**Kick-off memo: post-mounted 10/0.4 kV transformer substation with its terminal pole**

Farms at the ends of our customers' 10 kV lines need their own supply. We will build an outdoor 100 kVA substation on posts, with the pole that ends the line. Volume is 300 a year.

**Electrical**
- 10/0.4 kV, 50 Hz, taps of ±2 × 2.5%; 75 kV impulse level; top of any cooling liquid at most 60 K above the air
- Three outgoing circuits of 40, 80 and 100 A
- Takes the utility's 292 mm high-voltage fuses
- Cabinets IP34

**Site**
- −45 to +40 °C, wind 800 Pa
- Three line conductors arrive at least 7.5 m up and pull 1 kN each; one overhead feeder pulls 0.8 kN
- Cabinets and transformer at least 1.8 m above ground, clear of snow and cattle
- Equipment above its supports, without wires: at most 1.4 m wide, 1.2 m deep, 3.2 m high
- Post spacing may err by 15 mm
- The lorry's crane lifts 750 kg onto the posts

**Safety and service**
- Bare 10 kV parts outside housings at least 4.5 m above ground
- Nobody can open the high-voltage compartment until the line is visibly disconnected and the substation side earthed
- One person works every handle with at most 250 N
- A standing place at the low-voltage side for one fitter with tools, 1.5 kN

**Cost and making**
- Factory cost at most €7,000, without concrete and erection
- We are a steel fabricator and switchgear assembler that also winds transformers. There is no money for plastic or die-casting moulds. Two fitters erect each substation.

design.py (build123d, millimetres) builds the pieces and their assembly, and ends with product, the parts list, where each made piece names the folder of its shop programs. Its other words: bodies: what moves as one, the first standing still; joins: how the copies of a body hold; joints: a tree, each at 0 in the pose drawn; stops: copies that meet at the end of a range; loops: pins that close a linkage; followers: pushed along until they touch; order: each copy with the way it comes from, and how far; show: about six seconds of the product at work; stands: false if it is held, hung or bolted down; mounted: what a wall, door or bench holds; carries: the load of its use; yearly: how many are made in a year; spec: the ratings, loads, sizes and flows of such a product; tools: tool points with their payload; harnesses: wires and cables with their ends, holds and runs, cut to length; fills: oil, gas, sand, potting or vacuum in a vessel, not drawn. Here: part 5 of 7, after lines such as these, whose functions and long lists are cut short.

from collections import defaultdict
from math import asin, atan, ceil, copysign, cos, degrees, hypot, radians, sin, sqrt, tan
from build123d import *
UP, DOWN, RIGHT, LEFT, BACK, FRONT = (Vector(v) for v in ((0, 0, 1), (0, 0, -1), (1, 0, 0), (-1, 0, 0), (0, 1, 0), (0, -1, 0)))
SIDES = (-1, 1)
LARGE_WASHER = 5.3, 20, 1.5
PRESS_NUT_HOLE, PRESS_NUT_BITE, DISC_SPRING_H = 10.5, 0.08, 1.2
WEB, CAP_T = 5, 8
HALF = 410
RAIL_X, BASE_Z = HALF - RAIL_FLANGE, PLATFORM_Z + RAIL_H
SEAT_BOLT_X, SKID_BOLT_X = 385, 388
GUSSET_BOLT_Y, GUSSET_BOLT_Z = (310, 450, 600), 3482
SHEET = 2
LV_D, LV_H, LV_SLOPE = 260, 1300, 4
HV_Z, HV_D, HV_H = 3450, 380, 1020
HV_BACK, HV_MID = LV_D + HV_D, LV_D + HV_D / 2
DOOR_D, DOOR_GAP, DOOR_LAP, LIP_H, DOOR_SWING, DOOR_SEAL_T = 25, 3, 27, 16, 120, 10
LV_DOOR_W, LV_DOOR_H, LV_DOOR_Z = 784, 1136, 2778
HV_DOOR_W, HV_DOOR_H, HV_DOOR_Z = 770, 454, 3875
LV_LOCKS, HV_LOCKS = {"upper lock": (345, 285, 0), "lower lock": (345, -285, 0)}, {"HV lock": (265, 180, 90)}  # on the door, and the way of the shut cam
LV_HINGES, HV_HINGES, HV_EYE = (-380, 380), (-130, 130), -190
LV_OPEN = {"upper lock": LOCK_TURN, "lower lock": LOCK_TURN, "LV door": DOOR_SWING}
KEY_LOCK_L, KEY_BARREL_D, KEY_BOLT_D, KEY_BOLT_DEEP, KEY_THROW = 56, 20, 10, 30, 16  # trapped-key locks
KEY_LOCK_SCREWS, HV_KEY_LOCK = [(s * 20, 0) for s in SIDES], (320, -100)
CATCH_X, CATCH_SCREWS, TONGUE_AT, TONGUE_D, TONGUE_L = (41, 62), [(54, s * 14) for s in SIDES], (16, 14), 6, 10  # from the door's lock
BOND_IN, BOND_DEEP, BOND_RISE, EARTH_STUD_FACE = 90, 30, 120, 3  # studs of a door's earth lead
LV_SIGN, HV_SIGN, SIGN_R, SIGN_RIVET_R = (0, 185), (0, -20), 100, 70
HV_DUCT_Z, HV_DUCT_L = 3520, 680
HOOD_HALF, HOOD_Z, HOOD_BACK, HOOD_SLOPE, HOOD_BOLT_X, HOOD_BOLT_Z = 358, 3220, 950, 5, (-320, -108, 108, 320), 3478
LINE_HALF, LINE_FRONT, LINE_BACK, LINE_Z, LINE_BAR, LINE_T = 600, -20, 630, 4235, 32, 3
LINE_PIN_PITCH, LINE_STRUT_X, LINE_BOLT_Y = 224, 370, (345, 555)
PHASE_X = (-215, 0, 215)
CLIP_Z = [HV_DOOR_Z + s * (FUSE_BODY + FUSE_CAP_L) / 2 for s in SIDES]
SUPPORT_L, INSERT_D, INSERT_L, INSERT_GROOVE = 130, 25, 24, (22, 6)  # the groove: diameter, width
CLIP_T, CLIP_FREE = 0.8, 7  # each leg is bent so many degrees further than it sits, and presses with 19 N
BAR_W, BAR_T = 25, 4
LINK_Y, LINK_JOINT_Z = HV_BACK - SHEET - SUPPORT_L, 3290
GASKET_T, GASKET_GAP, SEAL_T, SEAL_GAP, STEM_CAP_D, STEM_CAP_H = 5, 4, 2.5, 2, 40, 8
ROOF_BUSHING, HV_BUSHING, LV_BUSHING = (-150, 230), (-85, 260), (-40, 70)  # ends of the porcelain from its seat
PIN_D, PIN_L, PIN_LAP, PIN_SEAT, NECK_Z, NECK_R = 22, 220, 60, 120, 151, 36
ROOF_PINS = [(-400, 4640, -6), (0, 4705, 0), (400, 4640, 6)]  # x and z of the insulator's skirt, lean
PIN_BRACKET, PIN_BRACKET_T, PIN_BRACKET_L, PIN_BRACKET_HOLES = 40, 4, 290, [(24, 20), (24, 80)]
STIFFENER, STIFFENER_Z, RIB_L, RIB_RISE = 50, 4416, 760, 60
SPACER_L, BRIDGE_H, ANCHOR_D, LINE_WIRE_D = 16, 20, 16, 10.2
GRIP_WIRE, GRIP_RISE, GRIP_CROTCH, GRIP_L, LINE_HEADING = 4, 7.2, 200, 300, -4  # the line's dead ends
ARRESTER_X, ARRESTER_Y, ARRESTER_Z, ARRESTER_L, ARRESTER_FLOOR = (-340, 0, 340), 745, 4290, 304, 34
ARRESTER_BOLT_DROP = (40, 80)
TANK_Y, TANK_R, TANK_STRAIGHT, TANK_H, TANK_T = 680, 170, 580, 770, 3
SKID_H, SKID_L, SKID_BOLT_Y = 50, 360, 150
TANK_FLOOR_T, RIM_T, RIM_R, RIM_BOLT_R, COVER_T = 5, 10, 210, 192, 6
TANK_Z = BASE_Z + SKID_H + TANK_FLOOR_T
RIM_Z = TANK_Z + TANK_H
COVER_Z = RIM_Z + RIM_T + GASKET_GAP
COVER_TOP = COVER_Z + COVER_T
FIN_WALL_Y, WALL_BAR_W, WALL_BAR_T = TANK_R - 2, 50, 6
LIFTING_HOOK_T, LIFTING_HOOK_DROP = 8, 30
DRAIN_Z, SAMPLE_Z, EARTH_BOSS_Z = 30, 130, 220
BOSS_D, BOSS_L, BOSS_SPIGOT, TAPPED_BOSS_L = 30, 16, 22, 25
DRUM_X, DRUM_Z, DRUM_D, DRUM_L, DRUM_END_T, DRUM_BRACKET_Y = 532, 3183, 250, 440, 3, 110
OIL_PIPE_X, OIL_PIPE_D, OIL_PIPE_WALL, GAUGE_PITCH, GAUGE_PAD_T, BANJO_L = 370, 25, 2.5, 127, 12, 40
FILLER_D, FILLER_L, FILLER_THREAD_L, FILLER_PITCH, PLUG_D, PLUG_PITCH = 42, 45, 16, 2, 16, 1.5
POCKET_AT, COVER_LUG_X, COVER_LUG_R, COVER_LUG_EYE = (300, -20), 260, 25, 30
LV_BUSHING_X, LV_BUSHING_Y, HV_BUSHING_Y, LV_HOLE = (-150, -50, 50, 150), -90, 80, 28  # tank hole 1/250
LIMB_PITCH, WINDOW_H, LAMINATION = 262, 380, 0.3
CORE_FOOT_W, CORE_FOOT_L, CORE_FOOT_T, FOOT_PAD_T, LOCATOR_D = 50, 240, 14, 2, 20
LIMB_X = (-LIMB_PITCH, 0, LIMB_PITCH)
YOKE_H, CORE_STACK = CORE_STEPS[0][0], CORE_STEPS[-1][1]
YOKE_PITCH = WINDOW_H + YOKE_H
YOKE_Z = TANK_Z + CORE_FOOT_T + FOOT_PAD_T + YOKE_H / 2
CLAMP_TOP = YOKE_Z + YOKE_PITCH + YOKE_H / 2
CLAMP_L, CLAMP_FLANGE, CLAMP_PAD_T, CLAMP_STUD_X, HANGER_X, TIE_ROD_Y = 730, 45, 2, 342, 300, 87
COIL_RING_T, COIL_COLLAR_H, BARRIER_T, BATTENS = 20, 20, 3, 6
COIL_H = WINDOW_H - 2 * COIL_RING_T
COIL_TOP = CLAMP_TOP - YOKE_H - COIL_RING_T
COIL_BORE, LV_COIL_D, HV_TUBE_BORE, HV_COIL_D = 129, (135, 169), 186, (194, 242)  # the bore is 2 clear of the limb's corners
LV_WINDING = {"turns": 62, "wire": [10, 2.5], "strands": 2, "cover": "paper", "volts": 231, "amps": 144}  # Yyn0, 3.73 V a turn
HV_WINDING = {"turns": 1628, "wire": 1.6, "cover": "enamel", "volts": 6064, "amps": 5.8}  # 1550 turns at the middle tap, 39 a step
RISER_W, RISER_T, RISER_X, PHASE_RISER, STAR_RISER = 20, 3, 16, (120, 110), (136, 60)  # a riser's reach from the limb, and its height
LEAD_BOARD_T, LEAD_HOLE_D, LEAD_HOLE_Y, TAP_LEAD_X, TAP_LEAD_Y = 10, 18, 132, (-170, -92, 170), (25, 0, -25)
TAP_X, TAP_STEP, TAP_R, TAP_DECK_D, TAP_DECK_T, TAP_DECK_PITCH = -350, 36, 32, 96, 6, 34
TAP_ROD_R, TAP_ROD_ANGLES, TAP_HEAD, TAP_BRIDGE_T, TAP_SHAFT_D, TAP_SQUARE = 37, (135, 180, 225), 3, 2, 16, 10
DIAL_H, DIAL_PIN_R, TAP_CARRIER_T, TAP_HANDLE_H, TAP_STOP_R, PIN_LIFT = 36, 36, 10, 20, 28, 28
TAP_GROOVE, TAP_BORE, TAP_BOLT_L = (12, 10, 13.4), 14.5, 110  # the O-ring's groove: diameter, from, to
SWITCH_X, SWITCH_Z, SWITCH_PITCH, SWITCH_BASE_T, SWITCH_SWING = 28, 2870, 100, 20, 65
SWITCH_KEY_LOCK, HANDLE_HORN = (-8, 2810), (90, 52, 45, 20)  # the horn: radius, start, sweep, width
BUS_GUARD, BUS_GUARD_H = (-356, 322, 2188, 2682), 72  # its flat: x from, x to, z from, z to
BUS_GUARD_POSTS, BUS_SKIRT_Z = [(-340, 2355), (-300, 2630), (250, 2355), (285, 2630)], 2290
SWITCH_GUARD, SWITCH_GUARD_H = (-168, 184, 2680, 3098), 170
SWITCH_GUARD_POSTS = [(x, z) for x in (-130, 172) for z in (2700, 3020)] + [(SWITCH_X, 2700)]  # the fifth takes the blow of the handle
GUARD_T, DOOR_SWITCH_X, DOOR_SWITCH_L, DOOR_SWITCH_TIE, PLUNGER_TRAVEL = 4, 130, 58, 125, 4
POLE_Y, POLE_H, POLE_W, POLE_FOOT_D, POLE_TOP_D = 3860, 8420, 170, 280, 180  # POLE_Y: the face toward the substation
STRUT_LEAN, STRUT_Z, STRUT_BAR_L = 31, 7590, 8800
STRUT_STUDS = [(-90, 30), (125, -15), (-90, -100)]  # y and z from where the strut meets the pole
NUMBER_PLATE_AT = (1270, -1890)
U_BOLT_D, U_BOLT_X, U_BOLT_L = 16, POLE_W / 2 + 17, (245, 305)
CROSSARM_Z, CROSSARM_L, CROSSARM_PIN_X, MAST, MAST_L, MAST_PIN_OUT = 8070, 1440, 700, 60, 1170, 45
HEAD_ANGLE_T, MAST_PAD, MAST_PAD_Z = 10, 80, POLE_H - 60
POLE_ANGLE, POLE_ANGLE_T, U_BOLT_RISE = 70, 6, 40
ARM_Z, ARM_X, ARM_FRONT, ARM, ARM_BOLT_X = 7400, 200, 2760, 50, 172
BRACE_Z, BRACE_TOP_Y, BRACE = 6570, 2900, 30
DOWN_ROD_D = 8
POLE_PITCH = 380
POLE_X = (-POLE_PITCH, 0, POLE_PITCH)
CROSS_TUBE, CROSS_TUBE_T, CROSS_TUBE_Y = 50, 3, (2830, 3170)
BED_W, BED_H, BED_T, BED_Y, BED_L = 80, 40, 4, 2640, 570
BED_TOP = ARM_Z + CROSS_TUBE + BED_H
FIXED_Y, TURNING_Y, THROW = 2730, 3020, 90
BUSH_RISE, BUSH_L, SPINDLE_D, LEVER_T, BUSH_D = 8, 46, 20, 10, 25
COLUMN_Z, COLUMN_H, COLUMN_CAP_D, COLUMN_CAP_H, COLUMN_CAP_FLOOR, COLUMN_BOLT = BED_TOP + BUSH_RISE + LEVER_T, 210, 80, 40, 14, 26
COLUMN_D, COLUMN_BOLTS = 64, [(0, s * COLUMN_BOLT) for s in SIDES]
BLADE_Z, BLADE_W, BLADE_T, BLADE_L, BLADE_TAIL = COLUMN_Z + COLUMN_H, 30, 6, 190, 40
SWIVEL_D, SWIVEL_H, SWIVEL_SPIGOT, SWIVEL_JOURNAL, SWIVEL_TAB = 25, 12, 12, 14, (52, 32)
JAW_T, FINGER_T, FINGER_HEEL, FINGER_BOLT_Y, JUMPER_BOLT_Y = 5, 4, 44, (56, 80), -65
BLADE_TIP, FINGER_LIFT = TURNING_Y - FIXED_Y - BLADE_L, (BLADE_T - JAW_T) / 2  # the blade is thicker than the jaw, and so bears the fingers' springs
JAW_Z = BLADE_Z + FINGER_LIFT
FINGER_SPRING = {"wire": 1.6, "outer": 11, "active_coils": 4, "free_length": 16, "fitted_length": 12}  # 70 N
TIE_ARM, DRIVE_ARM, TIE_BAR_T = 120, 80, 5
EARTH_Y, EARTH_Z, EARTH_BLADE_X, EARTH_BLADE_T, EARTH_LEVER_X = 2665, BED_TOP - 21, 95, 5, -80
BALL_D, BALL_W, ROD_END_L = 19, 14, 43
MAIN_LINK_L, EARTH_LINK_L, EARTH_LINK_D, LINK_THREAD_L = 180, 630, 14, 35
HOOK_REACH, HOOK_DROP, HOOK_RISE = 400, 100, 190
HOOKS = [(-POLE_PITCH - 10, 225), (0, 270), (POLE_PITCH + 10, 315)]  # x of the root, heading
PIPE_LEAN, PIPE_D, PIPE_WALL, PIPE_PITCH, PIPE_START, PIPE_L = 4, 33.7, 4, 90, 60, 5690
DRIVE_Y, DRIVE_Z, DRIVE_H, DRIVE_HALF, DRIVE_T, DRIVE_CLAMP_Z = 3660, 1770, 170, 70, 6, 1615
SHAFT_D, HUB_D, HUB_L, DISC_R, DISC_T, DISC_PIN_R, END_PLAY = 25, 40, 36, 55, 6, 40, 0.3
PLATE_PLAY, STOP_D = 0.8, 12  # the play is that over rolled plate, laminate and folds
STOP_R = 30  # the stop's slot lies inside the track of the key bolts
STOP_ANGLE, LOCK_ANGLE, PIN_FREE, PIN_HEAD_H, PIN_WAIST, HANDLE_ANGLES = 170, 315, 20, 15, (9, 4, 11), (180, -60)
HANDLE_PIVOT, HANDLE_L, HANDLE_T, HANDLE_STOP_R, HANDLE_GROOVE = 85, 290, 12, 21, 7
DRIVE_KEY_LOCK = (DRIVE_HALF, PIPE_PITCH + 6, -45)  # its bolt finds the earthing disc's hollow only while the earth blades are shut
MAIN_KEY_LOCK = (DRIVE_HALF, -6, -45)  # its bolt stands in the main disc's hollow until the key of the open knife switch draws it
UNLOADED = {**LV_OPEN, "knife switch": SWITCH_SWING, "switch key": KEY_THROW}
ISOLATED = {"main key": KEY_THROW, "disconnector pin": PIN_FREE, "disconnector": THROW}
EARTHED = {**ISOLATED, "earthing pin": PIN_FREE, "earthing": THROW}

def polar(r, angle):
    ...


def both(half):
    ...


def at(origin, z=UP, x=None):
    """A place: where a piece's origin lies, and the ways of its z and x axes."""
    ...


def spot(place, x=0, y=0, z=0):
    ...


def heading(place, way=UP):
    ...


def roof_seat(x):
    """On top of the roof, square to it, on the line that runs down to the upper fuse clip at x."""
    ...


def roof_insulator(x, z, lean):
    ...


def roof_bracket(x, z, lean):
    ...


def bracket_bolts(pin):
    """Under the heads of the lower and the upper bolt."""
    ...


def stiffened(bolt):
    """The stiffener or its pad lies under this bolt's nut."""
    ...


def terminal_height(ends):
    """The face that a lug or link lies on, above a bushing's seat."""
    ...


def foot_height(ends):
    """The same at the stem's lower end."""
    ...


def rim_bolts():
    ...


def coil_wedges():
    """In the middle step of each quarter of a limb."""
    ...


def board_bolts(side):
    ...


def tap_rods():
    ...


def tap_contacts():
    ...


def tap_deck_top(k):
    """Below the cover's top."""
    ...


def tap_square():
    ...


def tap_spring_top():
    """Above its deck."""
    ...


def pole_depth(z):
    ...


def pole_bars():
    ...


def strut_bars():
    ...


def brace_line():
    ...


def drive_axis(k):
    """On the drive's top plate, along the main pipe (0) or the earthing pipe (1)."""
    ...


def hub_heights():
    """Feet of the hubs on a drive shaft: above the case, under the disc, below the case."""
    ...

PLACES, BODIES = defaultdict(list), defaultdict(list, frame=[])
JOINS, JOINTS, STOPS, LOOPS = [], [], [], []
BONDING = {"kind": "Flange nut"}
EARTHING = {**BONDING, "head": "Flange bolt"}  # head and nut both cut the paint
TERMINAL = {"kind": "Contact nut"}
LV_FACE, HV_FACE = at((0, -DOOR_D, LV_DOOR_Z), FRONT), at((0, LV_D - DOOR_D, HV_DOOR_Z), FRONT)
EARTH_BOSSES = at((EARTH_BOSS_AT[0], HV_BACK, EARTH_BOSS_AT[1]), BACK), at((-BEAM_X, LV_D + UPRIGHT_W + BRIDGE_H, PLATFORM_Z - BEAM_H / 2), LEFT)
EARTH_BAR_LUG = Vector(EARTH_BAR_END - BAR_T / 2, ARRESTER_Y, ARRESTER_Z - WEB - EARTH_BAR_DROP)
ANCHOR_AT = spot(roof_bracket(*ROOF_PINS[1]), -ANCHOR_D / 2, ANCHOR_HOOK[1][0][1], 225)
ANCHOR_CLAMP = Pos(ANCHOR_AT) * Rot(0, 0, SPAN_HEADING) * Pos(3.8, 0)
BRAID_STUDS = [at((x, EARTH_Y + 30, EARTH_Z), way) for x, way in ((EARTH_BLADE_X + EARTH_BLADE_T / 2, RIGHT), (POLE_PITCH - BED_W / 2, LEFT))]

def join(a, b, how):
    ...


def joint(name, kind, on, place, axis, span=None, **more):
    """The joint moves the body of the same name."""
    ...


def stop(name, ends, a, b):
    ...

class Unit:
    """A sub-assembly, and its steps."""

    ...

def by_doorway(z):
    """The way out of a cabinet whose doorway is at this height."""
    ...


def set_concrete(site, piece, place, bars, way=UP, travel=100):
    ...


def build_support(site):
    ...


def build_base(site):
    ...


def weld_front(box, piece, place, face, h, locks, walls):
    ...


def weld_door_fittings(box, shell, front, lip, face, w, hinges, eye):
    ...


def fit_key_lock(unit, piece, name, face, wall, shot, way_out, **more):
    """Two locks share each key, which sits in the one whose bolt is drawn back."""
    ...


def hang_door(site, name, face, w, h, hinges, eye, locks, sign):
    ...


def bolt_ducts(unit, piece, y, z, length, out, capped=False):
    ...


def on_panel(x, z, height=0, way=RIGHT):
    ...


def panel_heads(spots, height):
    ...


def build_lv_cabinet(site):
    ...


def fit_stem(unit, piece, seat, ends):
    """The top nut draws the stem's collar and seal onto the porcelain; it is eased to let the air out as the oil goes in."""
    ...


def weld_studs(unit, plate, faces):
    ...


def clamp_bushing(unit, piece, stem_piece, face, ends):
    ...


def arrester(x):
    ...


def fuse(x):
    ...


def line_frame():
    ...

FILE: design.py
def build_hv_cabinet(site):
    box, out = Unit("HV cabinet"), by_doorway(HV_DOOR_Z)
    shell = box.put("HV shell", Pos(0, LV_D, HV_Z))
    floor = box.put("HV floor", Pos(0, LV_D, HV_Z), DOWN, weld=shell)
    front = weld_front(box, "HV front", at((0, LV_D + SHEET, HV_Z), FRONT), HV_FACE, HV_DOOR_H, HV_LOCKS, [shell, floor])
    stiffener = box.put("Front stiffener", at((SHEET - HALF, LV_D + SHEET, STIFFENER_Z), RIGHT, DOWN), UP, 150, weld=[shell, front])
    box.put("Stiffener pad", at((0, LV_D + SHEET + WEB, STIFFENER_Z), FRONT), weld=[stiffener, front])
    box.put_all("Back rib", [at((-RIB_L / 2, HV_BACK, z + RIB_RISE), RIGHT, DOWN) for z in CLIP_Z], BACK, weld=shell)
    box.put("Earth boss", EARTH_BOSSES[0], BACK, weld=shell)
    roof = box.put("HV roof", Pos(0, HV_MID, HV_Z + HV_H), weld=[shell, front])
    weld_studs(box, roof, [roof_seat(x) for x in PHASE_X])
    weld_door_fittings(box, shell, front, "HV rain lip", HV_FACE, HV_DOOR_W, HV_HINGES, HV_EYE)
    bolt_ducts(box, "HV duct", HV_MID, HV_DUCT_Z, HV_DUCT_L, out)
    box.fit(line_frame(), FRONT, 450)
    for s in SIDES:
        box.bolt(8, [(s * (HALF - SHEET), y, LINE_Z + LINE_BAR / 2) for y in LINE_BOLT_Y], RIGHT * s, SHEET + WEB, head_out=out, **EARTHING)

    for k, pin in enumerate(ROOF_PINS):
        stalk = Unit(f"roof insulator {k + 1}")
        bracket = stalk.put("Pin bracket", roof_bracket(*pin))
        rod = stalk.put("Insulator pin", roof_insulator(*pin) * Pos(0, 0, PIN_SEAT), FRONT, weld=bracket)
        stalk.put("Pin insulator", roof_insulator(*pin), heading(roof_insulator(*pin)), 130, glue=rod)
        if k == 1:
            stalk.put("Anchor bar", Pos(ANCHOR_AT), RIGHT, weld=bracket)
        heads = bracket_bolts(pin)
        for head in heads:
            stalk.screw("Bolt M10x40" if stiffened(head) else "Bolt M10x35", [head], BACK)
        stalk.put_all("Spacer", [at(head + BACK * PIN_BRACKET_T, BACK) for head in heads], BACK)
        box.fit(stalk, FRONT, 50)
        box.nut(10, [(head.X, LV_D + SHEET + WEB * stiffened(head), head.Z) for head in heads], BACK, STIFFENER + 5, out=out, **BONDING)

    box.put_all("Arrester bracket", [Pos(x, HV_BACK, ARRESTER_Z) for x in ARRESTER_X], BACK)
    box.bolt(8, [(x, HV_BACK - SHEET, ARRESTER_Z - drop) for x in ARRESTER_X for drop in ARRESTER_BOLT_DROP], BACK, SHEET + WEB, **BONDING)
    for x in ARRESTER_X:
        box.fit(arrester(x), BACK)
    box.put("Surge earth bar", Pos(0, ARRESTER_Y, ARRESTER_Z - WEB), BACK)
    box.screw("Flange bolt M10x25", [(x, ARRESTER_Y, ARRESTER_Z - WEB - BAR_T) for x in ARRESTER_X], UP)
    box.bolt(10, [EARTH_BAR_LUG], RIGHT, BAR_T, **BONDING)

    box.screw("Bolt M12x20", [spot(EARTH_BOSSES[0], z=TAPPED_BOSS_L)], FRONT)
    feet = [at((x, HV_BACK - SHEET, z), FRONT) for x in PHASE_X for z in CLIP_Z]
    for k, foot in enumerate(feet):
        support = Unit(f"fuse support {k + 1}")
        porcelain = support.put("Fuse support", foot)
        support.put("Support insert", foot, BACK, glue=porcelain)
        support.put("Support insert", foot * Pos(0, 0, SUPPORT_L - INSERT_L), FRONT, glue=porcelain)
        box.fit(support, {"path": [UP * (HV_DOOR_Z - foot.position.Z), FRONT * 450]})
    box.screw("Flange bolt M10x20", [spot(foot, z=-SHEET) for foot in feet], FRONT)
    for x in PHASE_X:
        seat = roof_seat(x)
        down = -heading(seat)
        clamp_bushing(box, "Roof bushing", "Roof stem", seat, ROOF_BUSHING)
        box.put("Outer link" if x else "Middle link", at((x, HV_MID, CLIP_Z[1]), -down), {"path": [down * 260, FRONT * 350]})
        box.nut(12, [spot(seat, z=foot_height(ROOF_BUSHING) - BAR_T)], down, 30, **TERMINAL)
        box.nut(12, [spot(seat, z=terminal_height(ROOF_BUSHING))], -down, 100, **TERMINAL)
    box.put_all("Down link", [at((x, LINK_Y, CLIP_Z[0]), FRONT) for x in PHASE_X], DOWN, 320)
    clips = box.put_all("Fuse clip", [foot * Pos(0, 0, SUPPORT_L + BAR_T) for foot in feet], FRONT, 300)
    box.screw("Bolt M10x20", [spot(foot, z=SUPPORT_L + BAR_T + CLIP_T) for foot in feet], BACK)
    for k, x in enumerate(PHASE_X):
        cartridge, caps = fuse(x)
        box.fit(cartridge, FRONT, 300)
        for clip, cap in zip(clips[2 * k:], caps):
            join(cap, clip, "snap")
    site.fit(box, UP, 300)
    site.put("Anchor clamp", ANCHOR_CLAMP, {"path": [heading(ANCHOR_CLAMP, LEFT) * 20, UP * 60, FRONT * 200]}, linked="Anchor bar-1")
    for s in SIDES:
        site.bolt(10, [(s * (HALF + WEB), y, GUSSET_BOLT_Z) for y in GUSSET_BOLT_Y], LEFT * s, WEB + SHEET, nut_out=out, **EARTHING)


def build_tank():
    tank = Unit("tank")
    centre = Pos(0, TANK_Y, TANK_Z)
    floor = tank.put("Tank floor", centre)
    tank.put_all("Skid", [at((s * HALF, TANK_Y + s * SKID_L / 2, BASE_Z + SKID_H / 2), FRONT * s, UP) for s in SIDES], DOWN, weld=floor)
    tank.put_all("Core locator", [centre * Pos(s * HANGER_X, 0) for s in SIDES], weld=floor)
    halves = [centre * Rot(0, 0, turn) for turn in (0, 180)]
    ends = [tank.put(piece, half * Pos(TANK_STRAIGHT / 2, 0), weld=floor) for piece, half in zip(("Tank end", "Drain end"), halves)]
    tops = list(ends)
    for side, half in zip(("rear", "front"), halves):
        cooler, corner = Unit(f"{side} fin wall"), half * Pos(-TANK_STRAIGHT / 2, FIN_WALL_Y)
        wall = cooler.put("Fin wall", corner)
        lower, upper = cooler.put_all("Wall bar", [corner * Pos(0, 0, z) for z in (0, TANK_H - WALL_BAR_W)], heading(half, FRONT), weld=wall)
        tank.fit(cooler, heading(half, BACK))
        for a, b in ((lower, floor), (wall, floor), (wall, ends[0]), (wall, ends[1])):
            join(a, b, "weld")
        tops += [wall, upper]
    rim = tank.put("Tank rim", centre * Pos(0, 0, TANK_H), weld=tops)
    tank.put("Gasket stop", Pos(0, TANK_Y, COVER_Z - GASKET_GAP / 2), weld=rim)
    tip = TANK_STRAIGHT / 2 + TANK_R
    for half, end in zip(halves, ends):
        tank.put("Lifting hook", half * at((tip, 0, TANK_H - LIFTING_HOOK_DROP), FRONT), heading(half, RIGHT), weld=[end, rim])
    ports = [at((-tip, TANK_Y, TANK_Z + z), LEFT) for z in (DRAIN_Z, SAMPLE_Z)]
    tank.put_all("Plug boss", ports, LEFT, weld=ends[1])
    tank.put("Tapped boss", at((-tip, TANK_Y, TANK_Z + EARTH_BOSS_Z), LEFT), LEFT, weld=ends[1])
    tank.put_all("Oil plug", [port * Pos(0, 0, BOSS_L) for port in ports], LEFT)
    tank.screw("Bolt M12x20", [(-tip - TAPPED_BOSS_L, TANK_Y, TANK_Z + EARTH_BOSS_Z)], RIGHT)
    return tank


def clamp_yoke(core, z, entry):
    back = CORE_STACK / 2 + CLAMP_PAD_T
    for way in (FRONT, BACK):
        core.put("Clamp pad", at(Vector(0, TANK_Y, z) + way * CORE_STACK / 2, way), entry, 150)
        core.put("Yoke clamp", at(Vector(-CLAMP_L / 2, TANK_Y, z) + way * back, RIGHT, DOWN * way.Y), entry, 150)
    core.put_all("Stud M12x170", [at((s * CLAMP_STUD_X, TANK_Y - 85, z), FRONT) for s in SIDES], FRONT, 200)
    for way in (FRONT, BACK):
        core.nut(12, [Vector(s * CLAMP_STUD_X, TANK_Y, z) + way * (back + WEB) for s in SIDES], way, 50, **BONDING)


def build_active_part():
    core = Unit("core and coils")
    root = Pos(0, TANK_Y, YOKE_Z)
    yoke = core.put("Core yoke", root)
    limbs = [core.put("Middle limb", root, glue=yoke),  # the joints are bonded against hum
             *core.put_all("Outer limb", [root * Rot(0, 0, turn) * Pos(LIMB_PITCH, 0) for turn in (180, 0)], glue=yoke)]
    clamp_yoke(core, YOKE_Z, DOWN)
    for piece, z in (("Foot pad", CORE_FOOT_T), ("Core foot", 0)):
        core.put_all(piece, [Pos(s * HANGER_X, TANK_Y, TANK_Z + z) for s in SIDES], DOWN)
    core.screw("Flange bolt M12x20", [(s * HANGER_X, TANK_Y + k * TIE_ROD_Y, YOKE_Z - YOKE_H / 2 + WEB) for s in SIDES for k in SIDES], DOWN)
    sill = YOKE_Z + YOKE_H / 2
    for phase, x in zip("ABC", LIMB_X):
        coil, foot = Unit(f"coil {phase}"), Pos(x, TANK_Y, sill + COIL_RING_T)
        inner = coil.put("LV coil", foot)
        coil.put("Phase riser", foot * Pos(-RISER_X, 0, COIL_H), solder=inner)
        coil.put("Star riser", foot * Pos(RISER_X, 0, COIL_H), solder=inner)
        former = coil.put("LV tube", foot, DOWN, 350, glue=inner)  # each coil is wound on its tube
        battens = coil.put_all("Duct batten", [foot * Rot(0, 0, k * 360 / BATTENS) * Pos(LV_COIL_D[1] / 2, 0) for k in range(BATTENS)], UP, 350, glue=inner)
        tube = coil.put("HV tube", foot, DOWN, 350, glue=battens)
        for piece, z in (("Coil collar", COIL_H - COIL_COLLAR_H), ("HV coil", COIL_COLLAR_H), ("Coil collar", 0)):
            coil.put(piece, foot * Pos(0, 0, z), DOWN, 350, glue=tube)
        coil.put("Coil ring", foot * Pos(0, 0, -COIL_RING_T), DOWN, glue=tube)
        coil.put("Coil ring", foot * Pos(0, 0, COIL_H), glue=tube)
        core.fit(coil, UP, 550)
        core.put_all("Coil wedge", [foot * Pos(*p) for p in coil_wedges()], UP, 550, glue=former)
    core.put_all("Phase barrier", [at((s * LIMB_PITCH / 2, TANK_Y, sill), RIGHT) for s in SIDES], UP, 450, glue=yoke)
    core.put("Core yoke", at(spot(root, z=YOKE_PITCH), DOWN), glue=limbs)
    clamp_yoke(core, YOKE_Z + YOKE_PITCH, UP)
    rods = [Vector(s * LIMB_PITCH / 2, TANK_Y + k * TIE_ROD_Y, sill + WINDOW_H / 2) for s in SIDES for k in SIDES]
    core.put_all("Stud M12x430", [Pos(rod + UP * 215) for rod in rods], UP, 550)
    for way in (DOWN, UP):
        core.nut(12, [rod + way * (WINDOW_H / 2 + WEB) for rod in rods], way, 25, **BONDING)
    star = Pos(RISER_X, TANK_Y - STAR_RISER[0] - RISER_T / 2, COIL_TOP + STAR_RISER[1] - RISER_W / 2)
    core.put("Star bar", star, FRONT)
    core.bolt(8, [spot(star, x, -RISER_T) for x in LIMB_X], BACK, 2 * RISER_T, **BONDING)
    core.put("Lead board", Pos(0, TANK_Y, CLAMP_TOP))
    core.put("Lead cleat", Pos(0, TANK_Y, CLAMP_TOP))
    seats = [Vector(x, TANK_Y + y, CLAMP_TOP + LEAD_BOARD_T) for side in SIDES for x, y in board_bolts(side)]
    core.screw("Flange bolt M12x30", seats, DOWN)
    core.nut(12, [seat + DOWN * (LEAD_BOARD_T + WEB) for seat in seats], DOWN, 16, **BONDING)
    return core

def weld_conservator(cover, plate):
    drum = at((DRUM_X, TANK_Y, DRUM_Z), FRONT)
    vessel = Unit("conservator")
    shell = vessel.put("Conservator shell", drum)
    vessel.put("Conservator front", drum * Pos(0, 0, DRUM_L / 2 - 10), FRONT, weld=shell)
    end = Unit("conservator back with pad")
    back = end.put("Conservator back", drum * Pos(0, 0, -DRUM_L / 2 - COVER_T))
    end.put("Gauge pad", drum * Pos(0, 0, -DRUM_L / 2), FRONT, weld=back)
    vessel.fit(end, BACK)
    join(back, shell, "weld")
    neck, sump = Pos(spot(drum, y=DRUM_D / 2)), at(spot(drum, y=-DRUM_D / 2), DOWN)
    vessel.put("Filler neck", neck, weld=shell)
    vessel.put("Plug boss", sump, DOWN, weld=shell)
    pipe = vessel.put("Oil pipe", Pos(OIL_PIPE_X, TANK_Y, COVER_Z), (LEFT + DOWN).normalized(), weld=shell)
    saddles = [cover.put(piece, at((DRUM_X, TANK_Y + s * DRUM_BRACKET_Y, COVER_TOP), FRONT), weld=plate) for s, piece in zip(SIDES, ("Front saddle", "Rear saddle"))]
    cover.fit(vessel, UP, 250)
    for a, b in ((pipe, plate), (shell, saddles[0]), (shell, saddles[1])):
        join(a, b, "weld")
    cover.put("Breather cap", neck * Pos(0, 0, FILLER_L - FILLER_THREAD_L))
    cover.put("Oil plug", sump * Pos(0, 0, BOSS_L), DOWN, 20)
    gauge = at(spot(drum, z=-DRUM_L / 2 - COVER_T), BACK)
    cover.put("Oil gauge", gauge, BACK)
    cover.put_all("Banjo bolt", [gauge * Pos(0, s * GAUGE_PITCH / 2, 18) for s in SIDES], BACK)


def fit_tap_switch(cover, axis, gland):
    name = "tap switch"
    rotor = Unit("tap rotor", name)
    shaft = rotor.put("Tap shaft", axis)
    rotor.put("Tap seal", axis * Pos(0, 0, sum(TAP_GROOVE[1:]) / 2))
    handle = rotor.put("Tap handle", axis * Pos(0, 0, DIAL_H))
    rotor.put("Grooved pin 5x30", at(spot(axis, 0, 15, DIAL_H + TAP_HANDLE_H - 7), FRONT), FRONT, press=[handle, shaft])
    peg = rotor.put("Grooved pin 6x12", at(spot(axis, TAP_STOP_R, 0, DIAL_H + DRIVE_T), DOWN), press=handle)
    cover.fit(rotor, UP, 200)
    for k in range(3):
        level = axis * Pos(0, 0, tap_deck_top(k))
        cover.put("Tap sleeve" if k else "Tap collar", level * Pos(0, 0, tap_spring_top()), DOWN, 120, name)
        cover.put("Tap spring", level * Pos(0, 0, TAP_HEAD + TAP_BRIDGE_T), DOWN, body=name)
        cover.put("Tap bridge", level * Pos(0, 0, TAP_HEAD), DOWN, body=name)  # it floats, but has no joint
        cover.put_all("Tap spacer", [level * Pos(*p) for p in tap_rods()], DOWN)
        deck = Unit(f"tap deck {k + 1}")
        deck.put_all("Tap contact", [level * Pos(*p) for p in tap_contacts()], press=deck.put("Tap deck", level))
        cover.fit(deck, DOWN)
    cover.put_all("Tap bolt", [at(spot(level, x, y, -TAP_DECK_T), DOWN) for x, y in tap_rods()], DOWN, 120)
    tip = spot(axis, z=tap_square()[0])
    cover.put("Large washer", at(tip, DOWN), DOWN, body=name)
    cover.screw("Precoated bolt M5x12", [tip + DOWN * LARGE_WASHER[2]], UP, name)
    pin = axis * Pos(-DIAL_PIN_R, 0, DIAL_H + DRIVE_T)
    cover.put("Locking pin", pin, body="tap pin")
    joint("tap pin", "slide", "frame", pin.position, UP, [0, PIN_LIFT], loose=True)
    joint(name, "hinge", "frame", axis.position, UP, both(2 * TAP_STEP), after={"tap pin": PIN_LIFT})
    stop(name, both(2 * TAP_STEP), peg, gland)


def build_cover(hangers):
    cover = Unit("cover")
    top = Pos(0, TANK_Y, COVER_TOP)
    plate = cover.put("Tank cover", Pos(0, TANK_Y, COVER_Z))
    cover.put_all("Tapped boss", [at((*p, COVER_Z), DOWN) for p in hangers], DOWN, weld=plate)
    hv_faces = [top * Pos(x, HV_BUSHING_Y) for x in PHASE_X]
    weld_studs(cover, plate, hv_faces)
    cover.put_all("Cover lug", [at(spot(top, s * COVER_LUG_X, 0, COVER_LUG_EYE), FRONT) for s in SIDES], weld=plate)
    cover.put("Thermometer pocket", top * Pos(*POCKET_AT), weld=plate)
    gland = cover.put("Tap gland", top * Pos(TAP_X, 0), weld=plate)
    cover.put("Tap carrier", top * Pos(TAP_X, 0, -COVER_T), DOWN, weld=plate)
    weld_conservator(cover, plate)
    fit_tap_switch(cover, top * Pos(TAP_X, 0), gland)
    for face in hv_faces:
        clamp_bushing(cover, "HV bushing", "HV stem", face, HV_BUSHING)
    lv_faces = [top * Pos(x, LV_BUSHING_Y) for x in LV_BUSHING_X]
    cover.put_all("LV gasket", [face * Pos(0, 0, GASKET_GAP / 2) for face in lv_faces])
    cover.put_all("LV bushing", [face * Pos(0, 0, GASKET_GAP) for face in lv_faces])
    cover.put_all("LV bushing foot", [face * Pos(0, 0, GASKET_GAP + LV_BUSHING[0]) for face in lv_faces], DOWN)
    for face in lv_faces:
        fit_stem(cover, "LV stem", face * Pos(0, 0, GASKET_GAP), LV_BUSHING)
    cover.nut(12, [spot(face, z=terminal_height(LV_BUSHING)) for face in lv_faces], UP, 50, **TERMINAL)
    for faces, ends in ((hv_faces, HV_BUSHING), (lv_faces, LV_BUSHING)):
        cover.nut(12, [spot(face, z=foot_height(ends)) for face in faces], DOWN, 40, **BONDING)
    cover.put_all("Stud M12x170", [Pos(*p, COVER_Z - 4) for p in hangers], DOWN)
    cover.put_all("Nut M12", [Pos(*p, CLAMP_TOP) for p in hangers], DOWN)
    return cover


def build_transformer(site):
    hangers = [(s * HANGER_X, TANK_Y + k * TIE_ROD_Y) for s in SIDES for k in SIDES]
    tank, active = build_tank(), build_active_part()
    active.fit(build_cover(hangers))
    active.nut(12, [(*p, CLAMP_TOP - WEB) for p in hangers], DOWN, 22, **BONDING)
    tank.put("Cover gasket", Pos(0, TANK_Y, COVER_Z - GASKET_GAP / 2))
    tank.fit(active, UP, 850)

    def outward(p):
        return [(RIGHT * p.X if abs(p.Y - TANK_Y) < DRUM_BRACKET_Y else BACK * (p.Y - TANK_Y)).normalized() * 400]

    tank.bolt(10, [(x, TANK_Y + y, COVER_TOP) for x, y in rim_bolts()], DOWN, COVER_TOP - RIM_Z, head_out=outward, nut_out=outward, **BONDING)
    site.fit(tank, BACK, 800)
    site.bolt(12, [(s * SKID_BOLT_X, TANK_Y + k * SKID_BOLT_Y, BASE_Z - WEB) for s in SIDES for k in SIDES], UP, 2 * WEB, **BONDING)

    terminal = COVER_TOP + terminal_height(HV_BUSHING)
    site.put_all("Transformer link", [Pos(x, LINK_Y, terminal) for x in PHASE_X], {"path": [UP * 35, BACK * 500]})
    site.nut(12, [(x, TANK_Y + HV_BUSHING_Y, terminal + BAR_T) for x in PHASE_X], UP, 40, **TERMINAL)
    site.bolt(10, [(x, LINK_Y - BAR_T, LINK_JOINT_Z) for x in PHASE_X], BACK, 2 * BAR_T, **TERMINAL)
    hood = Unit("hood")
    hood.put("Hood lid", Pos(0, HV_BACK, HV_Z), weld=hood.put("Hood wall", Pos(0, HV_BACK, HV_Z)))
    site.fit(hood, BACK, 750)
    site.bolt(8, [(x, HV_BACK - SHEET, HOOD_BOLT_Z) for x in HOOD_BOLT_X], BACK, 2 * SHEET, head_out=lambda p: [DOWN * 290, LEFT * 900], **BONDING)


def close_cabinets(site):
    site.put_all("Short pillar", [on_panel(*p) for p in BUS_GUARD_POSTS], FRONT, LV_D)
    site.put("Bus guard", on_panel(0, BUS_GUARD[2], BUS_GUARD_H + GUARD_T), {"path": [FRONT * 110, UP * 65, FRONT * LV_D]})
    site.screw("Screw M6x16", panel_heads(BUS_GUARD_POSTS, BUS_GUARD_H + GUARD_T), BACK)
    cover, lock = Unit("switch guard with lock"), on_panel(*SWITCH_KEY_LOCK, SWITCH_GUARD_H)
    cover.put("Switch guard", on_panel(0, SWITCH_GUARD[2], SWITCH_GUARD_H + GUARD_T))
    fit_key_lock(cover, "Load lock", "switch key", lock, GUARD_T, False, [BACK * 200], after={**LV_OPEN, "knife switch": SWITCH_SWING})
    cover.put("Load key", lock, FRONT)  # it is carried from here to the hand drive, but has no joint
    site.put_all("Long pillar", [on_panel(*p) for p in SWITCH_GUARD_POSTS], FRONT, LV_D)
    site.fit(cover, FRONT, LV_D)
    site.screw("Screw M6x16", panel_heads(SWITCH_GUARD_POSTS, SWITCH_GUARD_H + GUARD_T), BACK)
    catch = HV_FACE * Pos(*HV_KEY_LOCK, -SHEET)
    site.put("Access catch", catch, {"path": [BACK * 5, LEFT * 60, FRONT * 200]})
    site.screw("Screw M5x12", [spot(catch, *p, SHEET - DOOR_D) for p in CATCH_SCREWS], BACK)
    hang_door(site, "LV door", LV_FACE, LV_DOOR_W, LV_DOOR_H, LV_HINGES, 0, LV_LOCKS, LV_SIGN)
    hang_door(site, "HV door", HV_FACE, HV_DOOR_W, HV_DOOR_H, HV_HINGES, HV_EYE, HV_LOCKS, HV_SIGN)


def clamp_to_pole(site, piece, z, t):
    site.put(piece, Pos(0, POLE_Y + pole_depth(z) + U_BOLT_D / 2, z), BACK, 320)
    site.nut(16, [(s * U_BOLT_X, POLE_Y - t, z) for s in SIDES], FRONT, 50, **BONDING)


def build_pole(site):
    set_concrete(site, "Pole", Pos(0, POLE_Y, 0), pole_bars())
    head = Unit("pole head")
    arm = head.put("Crossarm", at((-CROSSARM_L / 2, POLE_Y, CROSSARM_Z), RIGHT, UP))
    ledge, heel = CROSSARM_Z + HEAD_ANGLE_T, HEAD_ANGLE_T + PIN_D / 2
    mast = head.put("Mast", at((heel, POLE_Y - HEAD_ANGLE_T, ledge), UP, LEFT), weld=arm)
    head.put("Mast pad", Pos(heel - MAST / 2, POLE_Y, MAST_PAD_Z), BACK, weld=mast)
    for top, holder in zip(line_pins(), (arm, mast, arm)):
        pin = head.put("Insulator pin", Pos(top), weld=holder)
        head.put("Pin insulator", Pos(top + DOWN * PIN_SEAT), UP, 130, glue=pin)
    site.fit(head, FRONT)
    clamp_to_pole(site, "Upper U bolt", CROSSARM_Z + U_BOLT_RISE, HEAD_ANGLE_T)

    bracket = Unit("disconnector bracket")
    upper = bracket.put("Clamp angle", at((-ARM_X, POLE_Y, ARM_Z), RIGHT, UP))
    foot, top = brace_line()
    braces = []
    for s, piece in zip(SIDES, ("Left arm", "Right arm")):
        arm = bracket.put(piece, at((s * ARM_X, ARM_FRONT, ARM_Z), BACK), DOWN, weld=upper)
        braces.append(bracket.put("Brace", at(foot + RIGHT * s * (ARM_X + BRACE / 2), top - foot), RIGHT * s, weld=arm))
    bracket.put("Clamp angle", at((-ARM_X, POLE_Y, BRACE_Z), RIGHT, UP), DOWN, weld=braces)
    site.fit(bracket, FRONT)
    for z in (ARM_Z, BRACE_Z):
        clamp_to_pole(site, "Upper U bolt", z + U_BOLT_RISE, POLE_ANGLE_T)

    knee = Pos(0, POLE_Y + pole_depth(STRUT_Z), STRUT_Z)
    set_concrete(site, "Strut", knee, strut_bars(), BACK, 400)
    cheek = POLE_W / 2 + POLE_ANGLE_T
    for s in SIDES:
        site.put("Strut plate", at(spot(knee, s * (cheek - POLE_ANGLE_T / 2) - POLE_ANGLE_T / 2), RIGHT), RIGHT * s)
    site.put("Number plate", at(spot(knee, POLE_W / 2, *NUMBER_PLATE_AT), RIGHT), RIGHT)
    site.screw("Through bolt M16x200", [*[spot(knee, cheek, *p) for p in STRUT_STUDS], spot(knee, POLE_W / 2 + SHEET, *NUMBER_PLATE_AT)], LEFT)
    site.nut(16, [*[spot(knee, -cheek, *p) for p in STRUT_STUDS], spot(knee, -POLE_W / 2, *NUMBER_PLATE_AT)], LEFT, 40, **BONDING)


def line_pins():
    """Tops of the three pins on which the line ends; the middle one stands forward, so that its drop clears the mast."""
    ledge, y = CROSSARM_Z + HEAD_ANGLE_T, POLE_Y - HEAD_ANGLE_T - PIN_D / 2
    return [Vector(0, y, ledge + PIN_L) + (RIGHT * k * CROSSARM_PIN_X if k else Vector(0, -MAST_PIN_OUT, MAST_L - PIN_LAP)) for k in (-1, 0, 1)]


def hook_places():
    return [Pos(x, CROSS_TUBE_Y[0], ARM_Z - PIN_D / 2) * Rot(0, 0, turn) for x, turn in HOOKS]


def cement_column(unit, foot):
    cap = unit.put("Column cap", foot)
    porcelain = unit.put("Column", foot * Pos(0, 0, COLUMN_CAP_FLOOR), glue=cap)
    unit.put("Column cap", at(spot(foot, z=COLUMN_H), DOWN), glue=porcelain)


def fixed_column(phase, x):
    unit, top = Unit(f"fixed column {phase}"), Pos(x, FIXED_Y, JAW_Z)
    cement_column(unit, top * Pos(0, 0, -COLUMN_H))
    jaw, slope = Unit(f"jaw {phase}"), FINGER_LIFT / (BLADE_TIP - FINGER_HEEL)
    jaw.put("Jaw plate", top)
    jaw.put("Earth jaw", Pos(x + EARTH_BLADE_X, EARTH_Y, JAW_Z), DOWN)
    jaw.screw("Rivet 4x7", [(x + EARTH_BLADE_X, EARTH_Y + s * 8, JAW_Z + JAW_T) for s in SIDES], DOWN)
    lifted = Pos(0, FINGER_HEEL, JAW_T / 2) * Rot(degrees(atan(slope)), 0, 0) * Pos(0, -FINGER_HEEL)
    lower, upper = (top * Pos(0, 0, JAW_T / 2) * Rot(0, turn, 0) * lifted for turn in (180, 0))
    jaw.put("Jaw finger", lower, DOWN)  # the fingers rock on their heels as the blade leaves, but have no joints
    jaw.screw("Bolt M6x40", [spot(lower, 0, y, FINGER_T) for y in FINGER_BOLT_Y], UP)
    jaw.put("Jaw finger", upper)
    seats = [spot(upper, 0, y, FINGER_T) for y in FINGER_BOLT_Y]
    jaw.put_all("Finger spring", map(Pos, seats))
    jaw.nut(6, [seat + UP * FINGER_SPRING["fitted_length"] for seat in seats], UP, 20)
    jaw.bolt(10, [spot(top, 0, JUMPER_BOLT_Y, JAW_T)], DOWN, JAW_T, **TERMINAL)
    unit.fit(jaw)
    unit.screw("Precoated bolt M8x16", [spot(top, *p, JAW_T) for p in COLUMN_BOLTS], DOWN)
    return unit


def turning_column(phase, x):
    name, top = f"blade {phase}", Pos(x, TURNING_Y, BLADE_Z)
    unit, hub = Unit(f"turning column {phase}", name), Pos(x, TURNING_Y, COLUMN_Z - LEVER_T)
    unit.put("Column spindle", hub, DOWN, weld=unit.put("Column lever", hub))
    cement_column(unit, Pos(x, TURNING_Y, COLUMN_Z))
    unit.screw("Precoated bolt M8x20", [spot(hub, *p) for p in COLUMN_BOLTS], UP)
    blade = Unit(f"blade {phase} with post", name)
    blade.put("Swivel post", top * Pos(0, 0, BLADE_T), solder=blade.put("Main blade", top))
    unit.fit(blade)
    unit.screw("Precoated bolt M8x16", [spot(top, *p, BLADE_T) for p in COLUMN_BOLTS], DOWN)
    swivel, pivot = Unit(f"terminal {phase}", f"terminal {phase}"), top * Pos(0, 0, BLADE_T + SWIVEL_H)
    swivel.put("Swivel terminal", pivot)
    swivel.bolt(10, [spot(pivot, 0, SWIVEL_TAB[0] + TIE_BAR_T / 2, SWIVEL_TAB[1])], FRONT, TIE_BAR_T, **TERMINAL)
    unit.fit(swivel)
    unit.screw("Flange bolt M8x16", [spot(pivot, z=TIE_BAR_T + PLATE_PLAY)], DOWN)
    joint(name, "hinge", "frame", hub.position, UP)
    joint(swivel.body, "hinge", name, pivot.position, DOWN, [0, THROW], slack=True, after=ISOLATED)
    return unit


def build_disconnector(site):
    unit = Unit("disconnector")
    beds = unit.put_all("Pole bed", [at((x, BED_Y, BED_TOP), BACK) for x in POLE_X])
    tubes = unit.put_all("Cross tube", [at((0, y, ARM_Z + CROSS_TUBE / 2), RIGHT) for y in CROSS_TUBE_Y], DOWN, weld=beds)
    unit.put("Pipe guide", Pos(0, CROSS_TUBE_Y[1] + CROSS_TUBE / 2, ARM_Z + CROSS_TUBE / 2), BACK, weld=tubes[1])
    housings = [unit.put("Bearing housing", Pos(x, TURNING_Y, BED_TOP - BED_T), DOWN, weld=bed) for x, bed in zip(POLE_X, beds)]
    hooks = unit.put_all("Insulator hook", hook_places(), DOWN, weld=tubes[0])

    name, axis = "earth blades", at((0, EARTH_Y, EARTH_Z), RIGHT)
    shaft = unit.put("Earth shaft", axis, RIGHT, 1000, name)
    for s in SIDES:
        unit.put("Shaft collar", at(spot(axis, z=s * (POLE_PITCH + BED_W / 2 + END_PLAY)), RIGHT * s), RIGHT * s, body=name, weld=shaft)
    blades = unit.put_all("Earth blade", [axis * Pos(0, 0, x + EARTH_BLADE_X) for x in POLE_X], {"path": [BACK * 15, UP * 100]}, body=name, weld=shaft)
    unit.put("Earth lever", earth_lever(), heading(earth_lever(), RIGHT), body=name, weld=shaft)
    joint(name, "hinge", "frame", axis.position, RIGHT)
    for stud, holder, body in zip(BRAID_STUDS, (blades[1], beds[2]), (name, None)):
        unit.put("Earth stud", stud, heading(stud), body=body, weld=holder)
        unit.put("Flange nut M6", stud * Pos(0, 0, EARTH_STUD_FACE), heading(stud), body=body)

    for hook, place in zip(hooks, hook_places()):
        unit.put("Pin insulator", Pos(spot(place, HOOK_REACH, 0, HOOK_RISE - HOOK_DROP - PIN_SEAT)), UP, 130, glue=hook)
    for phase, x, housing in zip("ABC", POLE_X, housings):
        unit.put("Column bush", Pos(x, TURNING_Y, BED_TOP), press=housing)
        unit.fit(turning_column(phase, x))
        end = Vector(x, TURNING_Y, BED_TOP + BUSH_RISE - BUSH_L - END_PLAY)
        unit.screw("Flange bolt M12x20", [end], UP, f"blade {phase}")
        unit.put("Column packer", Pos(x, FIXED_Y, BED_TOP))
        unit.fit(fixed_column(phase, x), {"path": [FRONT * 30, UP * 300]})
        unit.screw("Precoated bolt M8x35", [(x + u, FIXED_Y + v, BED_TOP - BED_T) for u, v in COLUMN_BOLTS], UP,
                   out=lambda p: [DOWN * BED_H, RIGHT * 30, DOWN * 300])

    pins = [Vector(x, TURNING_Y, COLUMN_Z) + Vector(polar(TIE_ARM, 90 - THROW / 2)) for x in POLE_X]
    unit.put("Tie bar", Pos(pins[1]), BACK, 200, "tie bar")
    for phase, pin in zip("ABC", pins):
        unit.put("Tie bush", Pos(pin), UP, 20, f"blade {phase}")
        unit.screw("Flange bolt M8x16", [pin + UP * (TIE_BAR_T + PLATE_PLAY)], DOWN, f"blade {phase}")
    joint("tie bar", "hinge", "blade B", pins[1], UP)
    LOOPS.extend({"between": ["tie bar", f"blade {phase}"], "at": pin, "axis": UP} for phase, pin in zip("AC", pins[::2]))
    site.fit(unit)
    site.bolt(12, [(s * ARM_BOLT_X, y, ARM_Z + CROSS_TUBE_T) for s in SIDES for y in CROSS_TUBE_Y], DOWN, CROSS_TUBE_T + WEB, **BONDING)


def earth_lever():
    return at((EARTH_LEVER_X, EARTH_Y, EARTH_Z), RIGHT) * Rot(0, 0, 90 - THROW / 2)


def fit_ball_link(site, name, rod, length, driver, crank_face, driven, lever_face):
    """The rod ends are screwed in or out to bring the blades fully home."""
    balls = [face * Pos(0, 0, SPACER_L + BALL_W / 2) for face in (crank_face, lever_face)]
    line = balls[1].position - balls[0].position
    link = Unit(name, name)
    link.put(rod, at(balls[0].position + line / 2 + line.normalized() * length / 2, line))
    for ball, inward, body in zip(balls, (line.normalized(), -line.normalized()), (driver, driven)):
        axis = heading(ball)
        link.put("Nut M10", at(ball.position + inward * ROD_END_L, inward), -inward)
        link.step([link.place("Rod end", at(ball.position, axis - inward * axis.dot(inward), inward)), link.place("Rod end ball", ball, body)], -inward)
    for face, body in ((crank_face, driver), (lever_face, driven)):
        site.put("Ball spacer", face, heading(face), 15, body)
    site.fit(link, {"path": [UP * 10, RIGHT * crank_face.position.X, UP * 400]})
    for ball, body in zip(balls, (driver, driven)):
        site.screw("Precoated bolt M10x40", [spot(ball, z=BALL_W / 2)], -heading(ball), body)
    joint(name, "ball", driver, balls[0].position, heading(balls[0]))
    LOOPS.append({"between": [name, driven], "type": "ball", "at": balls[1].position, "axis": heading(balls[1])})


def build_hand_drive(site):
    drive = Unit("hand drive")
    plate = drive.put("Drive back plate", at((0, POLE_Y, DRIVE_CLAMP_Z), FRONT))
    case = drive.put("Drive case", drive_axis(0), FRONT, weld=plate)
    up = heading(drive_axis(0))
    dials = [drive_axis(k) * Rot(0, 0, -k * THROW) for k in (0, 1)]
    ends = drive.put_all("Drive stop", [dial * Pos(*polar(STOP_R, STOP_ANGLE)) for dial in dials], up, 20, weld=case)
    for name, dial in zip(("disconnector", "earthing"), dials):
        pin = dial * Pos(*polar(DISC_PIN_R, LOCK_ANGLE))
        bolt = drive.put("Drive pin", pin, up, PIN_LIFT, f"{name} pin")
        keeper = drive.put("Pin keeper", pin * Rot(0, 0, LOCK_ANGLE), up, weld=case)
        joint(f"{name} pin", "slide", "frame", pin.position, up, [0, PIN_FREE], holds_by="hand")
        stop(f"{name} pin", [0], bolt, case)
        stop(f"{name} pin", [PIN_FREE], bolt, keeper)
    shafts = [drive_axis(k) * Rot(0, 0, angle + 90) for k, angle in enumerate(HANDLE_ANGLES)]
    for k, name, entry in ((1, "earthing", LEFT), (0, "disconnector", heading(drive_axis(0), FRONT))):
        shaft, dial, hubs = shafts[k], dials[k], hub_heights()
        blocker = Unit(f"{name} disc", name)
        disc = blocker.put("Blocking disc", dial * Pos(0, 0, hubs[1] + HUB_L))
        collars = {1: blocker.put("Drive hub", shaft * Pos(0, 0, hubs[1]), -up, weld=disc)}
        drive.fit(blocker, {"path": [-up * (PIN_FREE + 2), entry * 150]})
        spindle = drive.put("Drive shaft", shaft, up, 250, name)

        outward, lever = (-up if k else up), Unit(f"{name} lever", name)
        radial = heading(shaft, FRONT)
        pivot = at(spot(shaft, 0, -HANDLE_PIVOT, hubs[2] if k else HUB_L), radial.cross(outward), radial)
        side = heading(pivot)
        collars[2 * k] = lever.put("Drive hub", shaft * Pos(0, 0, hubs[2 * k]))
        lug = lever.put("Handle lug", pivot, radial, weld=collars[2 * k])
        peg = lever.put("Grooved pin 10x18", pivot * Pos(-HANDLE_STOP_R, 0, -HANDLE_T / 2), side, press=lug)
        lever.screw("Bolt M10x40", [spot(pivot, z=-HANDLE_T / 2)], side)
        handle = lever.put("Drive handle", pivot * Pos(0, 0, HANDLE_T / 2), side, body=f"{name} handle")
        washer = lever.put("Disc spring", pivot * Pos(0, 0, 1.5 * HANDLE_T), side)
        lever.put("Lock nut M10", pivot * Pos(0, 0, 1.5 * HANDLE_T + DISC_SPRING_H), side)
        drive.fit(lever, outward, 130)
        collars[2 - 2 * k] = drive.put("Drive hub", shaft * Pos(0, 0, hubs[2 - 2 * k]), -outward, 130, name)
        for n, collar in collars.items():
            across = heading(shaft, LEFT if k and n else RIGHT)
            drive.put("Grooved pin 8x40", at(spot(shaft, z=hubs[n] + HUB_L / 2) - across * HUB_D / 2, across), across, 45, name, press=[collar, spindle])
        first = {"main key": KEY_THROW, "disconnector pin": PIN_FREE, **({"disconnector": THROW, "earthing pin": PIN_FREE} if k else {})}
        joint(name, "hinge", "frame", shaft.position, up, [0, THROW], after=first)
        joint(f"{name} handle", "hinge", name, pivot.position, -side, [0, 90], holds_by=[washer, handle])
        stop(name, [0, THROW], disc, ends[k])
        stop(f"{name} handle", [0, 90], handle, peg)
    lock = drive_axis(0) * at(DRIVE_KEY_LOCK, RIGHT, UP)
    fit_key_lock(drive, "Key lock", "drive key", lock, DRIVE_T, False, [LEFT * (DRIVE_T + 1), -up * 15, heading(drive_axis(0), FRONT) * 250], after=EARTHED)
    drive.put("Interlock key", lock, RIGHT)  # it is carried from here to the high-voltage door, but has no joint
    fit_key_lock(drive, "Load lock", "main key", drive_axis(0) * at(MAIN_KEY_LOCK, RIGHT, UP), DRIVE_T, True,
                 [-up * 30, heading(drive_axis(0), FRONT) * 150], after=UNLOADED)
    site.fit(drive, FRONT)
    clamp_to_pole(site, "Lower U bolt", DRIVE_CLAMP_Z, DRIVE_T)
    site.put("Down rod", Pos(-(POLE_W + DOWN_ROD_D) / 2, POLE_Y + DOWN_ROD_D / 2), UP, POLE_H, weld=[plate, "Clamp angle-1", "Clamp angle-2", "Crossarm-1"])

    faces = []
    for k, name in enumerate(("disconnector", "earthing")):
        rod = Unit(f"{name} pipe", name)
        top = drive_axis(k) * Pos(0, 0, PIPE_START + PIPE_L) * Rot(0, 0, 180 * k - THROW / 2)
        rod.put("Pipe crank", top * Pos(0, 0, -LEVER_T), up, weld=rod.put("Drive pipe", shafts[k] * Pos(0, 0, PIPE_START)))
        site.fit(rod, up, PIPE_L + 300)
        site.bolt(10, [spot(shafts[k], PIPE_D / 2, 0, PIPE_START + 30)], heading(shafts[k], LEFT), PIPE_D, name)
        faces.append(top * Pos(DRIVE_ARM, 0))
    fit_ball_link(site, "main link", f"Stud M10x{MAIN_LINK_L}", MAIN_LINK_L, "disconnector", faces[0],
                  "blade B", Pos(0, TURNING_Y, COLUMN_Z) * Pos(*polar(DRIVE_ARM, -THROW / 2)))
    fit_ball_link(site, "earth link", "Earth link rod", EARTH_LINK_L, "earthing", faces[1],
                  "earth blades", earth_lever() * Pos(DRIVE_ARM, 0) * Rot(180, 0, 0))


def bind_conductors(site):
    """The conductor lies on the outer side of a roof insulator, and on the inner side of those on the pole."""
    for k, place in enumerate(PLACES["Pin insulator"]):
        turn = 180 * ((place.position.X < -1) == (k < len(ROOF_PINS)))
        site.put("Side tie", place * Pos(0, 0, NECK_Z) * Rot(0, 0, turn), {"in_place": "wound"}, tie=f"Pin insulator-{k + 1}")
    for k, top in enumerate(line_pins(), len(ROOF_PINS) + 1):
        site.put("Dead end grip", Pos(top + UP * (NECK_Z - PIN_SEAT)) * Rot(0, 0, 90 + LINE_HEADING), {"in_place": "wound"}, tie=f"Pin insulator-{k}")


site = Unit("site")
for build in (build_support, build_base, build_lv_cabinet, build_hv_cabinet, build_transformer, close_cabinets,
              build_pole, build_disconnector, build_hand_drive, bind_conductors):
    build(site)


# Ratings, from the sizes above. The pulls of line and cable, and the forces on doors, are estimates.
# Transformer: 1.59 T in the core; losses of 260 W at no load and 1960 W more at full load, and 40 W in fuses, bars and breakers; impedance 4.7%.
# The top oil rises 55 K; of its 172 litres, 163 fill the tank to the cover, and the conservator holds 12%.
# Air gaps at 10 kV: 120 to earth, 130 between phases and over the open disconnector. Busbars: 14 MPa in a short circuit of 3.2 kA.
# 1500 N on the deck: 2 of sag, 4.5 kN in a bolt, 80 MPa in an end plate.
# Wind of 800 Pa with the overhead cable's pull: 5 kN m in a post that bears 13, 170 MPa in an upright of S355, 130 in the bracket that anchors the cable.
# The line's pull: 125 MPa in the crossarm; 155 in the mast and 185 in a pin, both of S355.
# The strut's thrust of 5.8 kN upward: 10 kN across a bolt in the pole, and 4 MPa on the concrete under it.
# Keyed cement: 0.6 MPa in a column's cap with 250 N on the handle and 1.2 with 520 N at the blade; 1.4 in an arrester's foot with 350 N at its top.
# 0.3 bar in the tank: 115 MPa in a finned wall, 80 in the cover. Hung by its hooks: 65 MPa in the tank's ends.
# Sharp corners reach 250 to 255 MPa locally: at the ends of the fins at 0.3 bar, and in a rail under its upright in the wind.
# A hand shuts the main blades with 115 N, the earth blades with 130 and the knife switch with 185.
# 250 N on a drive handle: 135 MPa at most in handle, pins, stops, cranks and shafts; the links buckle at five times that force.
# 150 N on an open door: 90 MPa in its stay.

# Wiring.
# 10 kV, 5.8 A: line > swivel terminals and braids > disconnector > jumpers > roof bushings (arresters beside them) > fuses > bars > transformer.
# 400/230 V, 144 A: transformer > four leads > knife switch > busbars > breakers of 100 A (ground cable), 40 A (outlet box), 80 A (overhead cable).
# In the tank: HV stem > upper half of the coil > tap switch > lower half > star links; star bar > LV coil > phase riser > LV stem.
# Metering: three current transformers, and busbars > meter fuses of 2 A > meter; two more transformers > thermal relay.
# Auxiliaries: busbars > bus fuses of 32 A > screw fuses, control fuse, trip fuse, and LV arresters > neutral bar.
# Street lighting, 16 A: screw fuses > contactor > terminals over the lighting gland; the neutral bar's right-hand bolt takes the return.
#.
# Control, 230 V, 10 A: L2 > control fuse > live block > service socket, control switch 2 > heaters in series, control switch 3 > lamp.
# Tripping, 230 V, 6 A, from L3 > trip fuse: a feeder's earth fault relay fires the shunt trip of its breaker; the thermal relay fires all three,
# and so does the trip timer, for half a second, when the door opens. In the knife switch's first 4 degrees the handle switch fires all three
# and drops the lighting contactor; the knives part at 15.
# Earth: doors, tank, core and neutral bar > frame > platform > earth strip and rod; arresters > their bar > HV cabinet > platform, in 35 mm2;
# earth blades and pole steel > down rod.
# Keys: knife switch open > key B > disconnector open > earth blades shut > key A > HV door, whose lock keeps the key until it is shut again.

HV_AMPS, LV_AMPS = HV_WINDING["amps"], LV_WINDING["amps"]
COIL_WIRE = "2.5 mm2 brown"
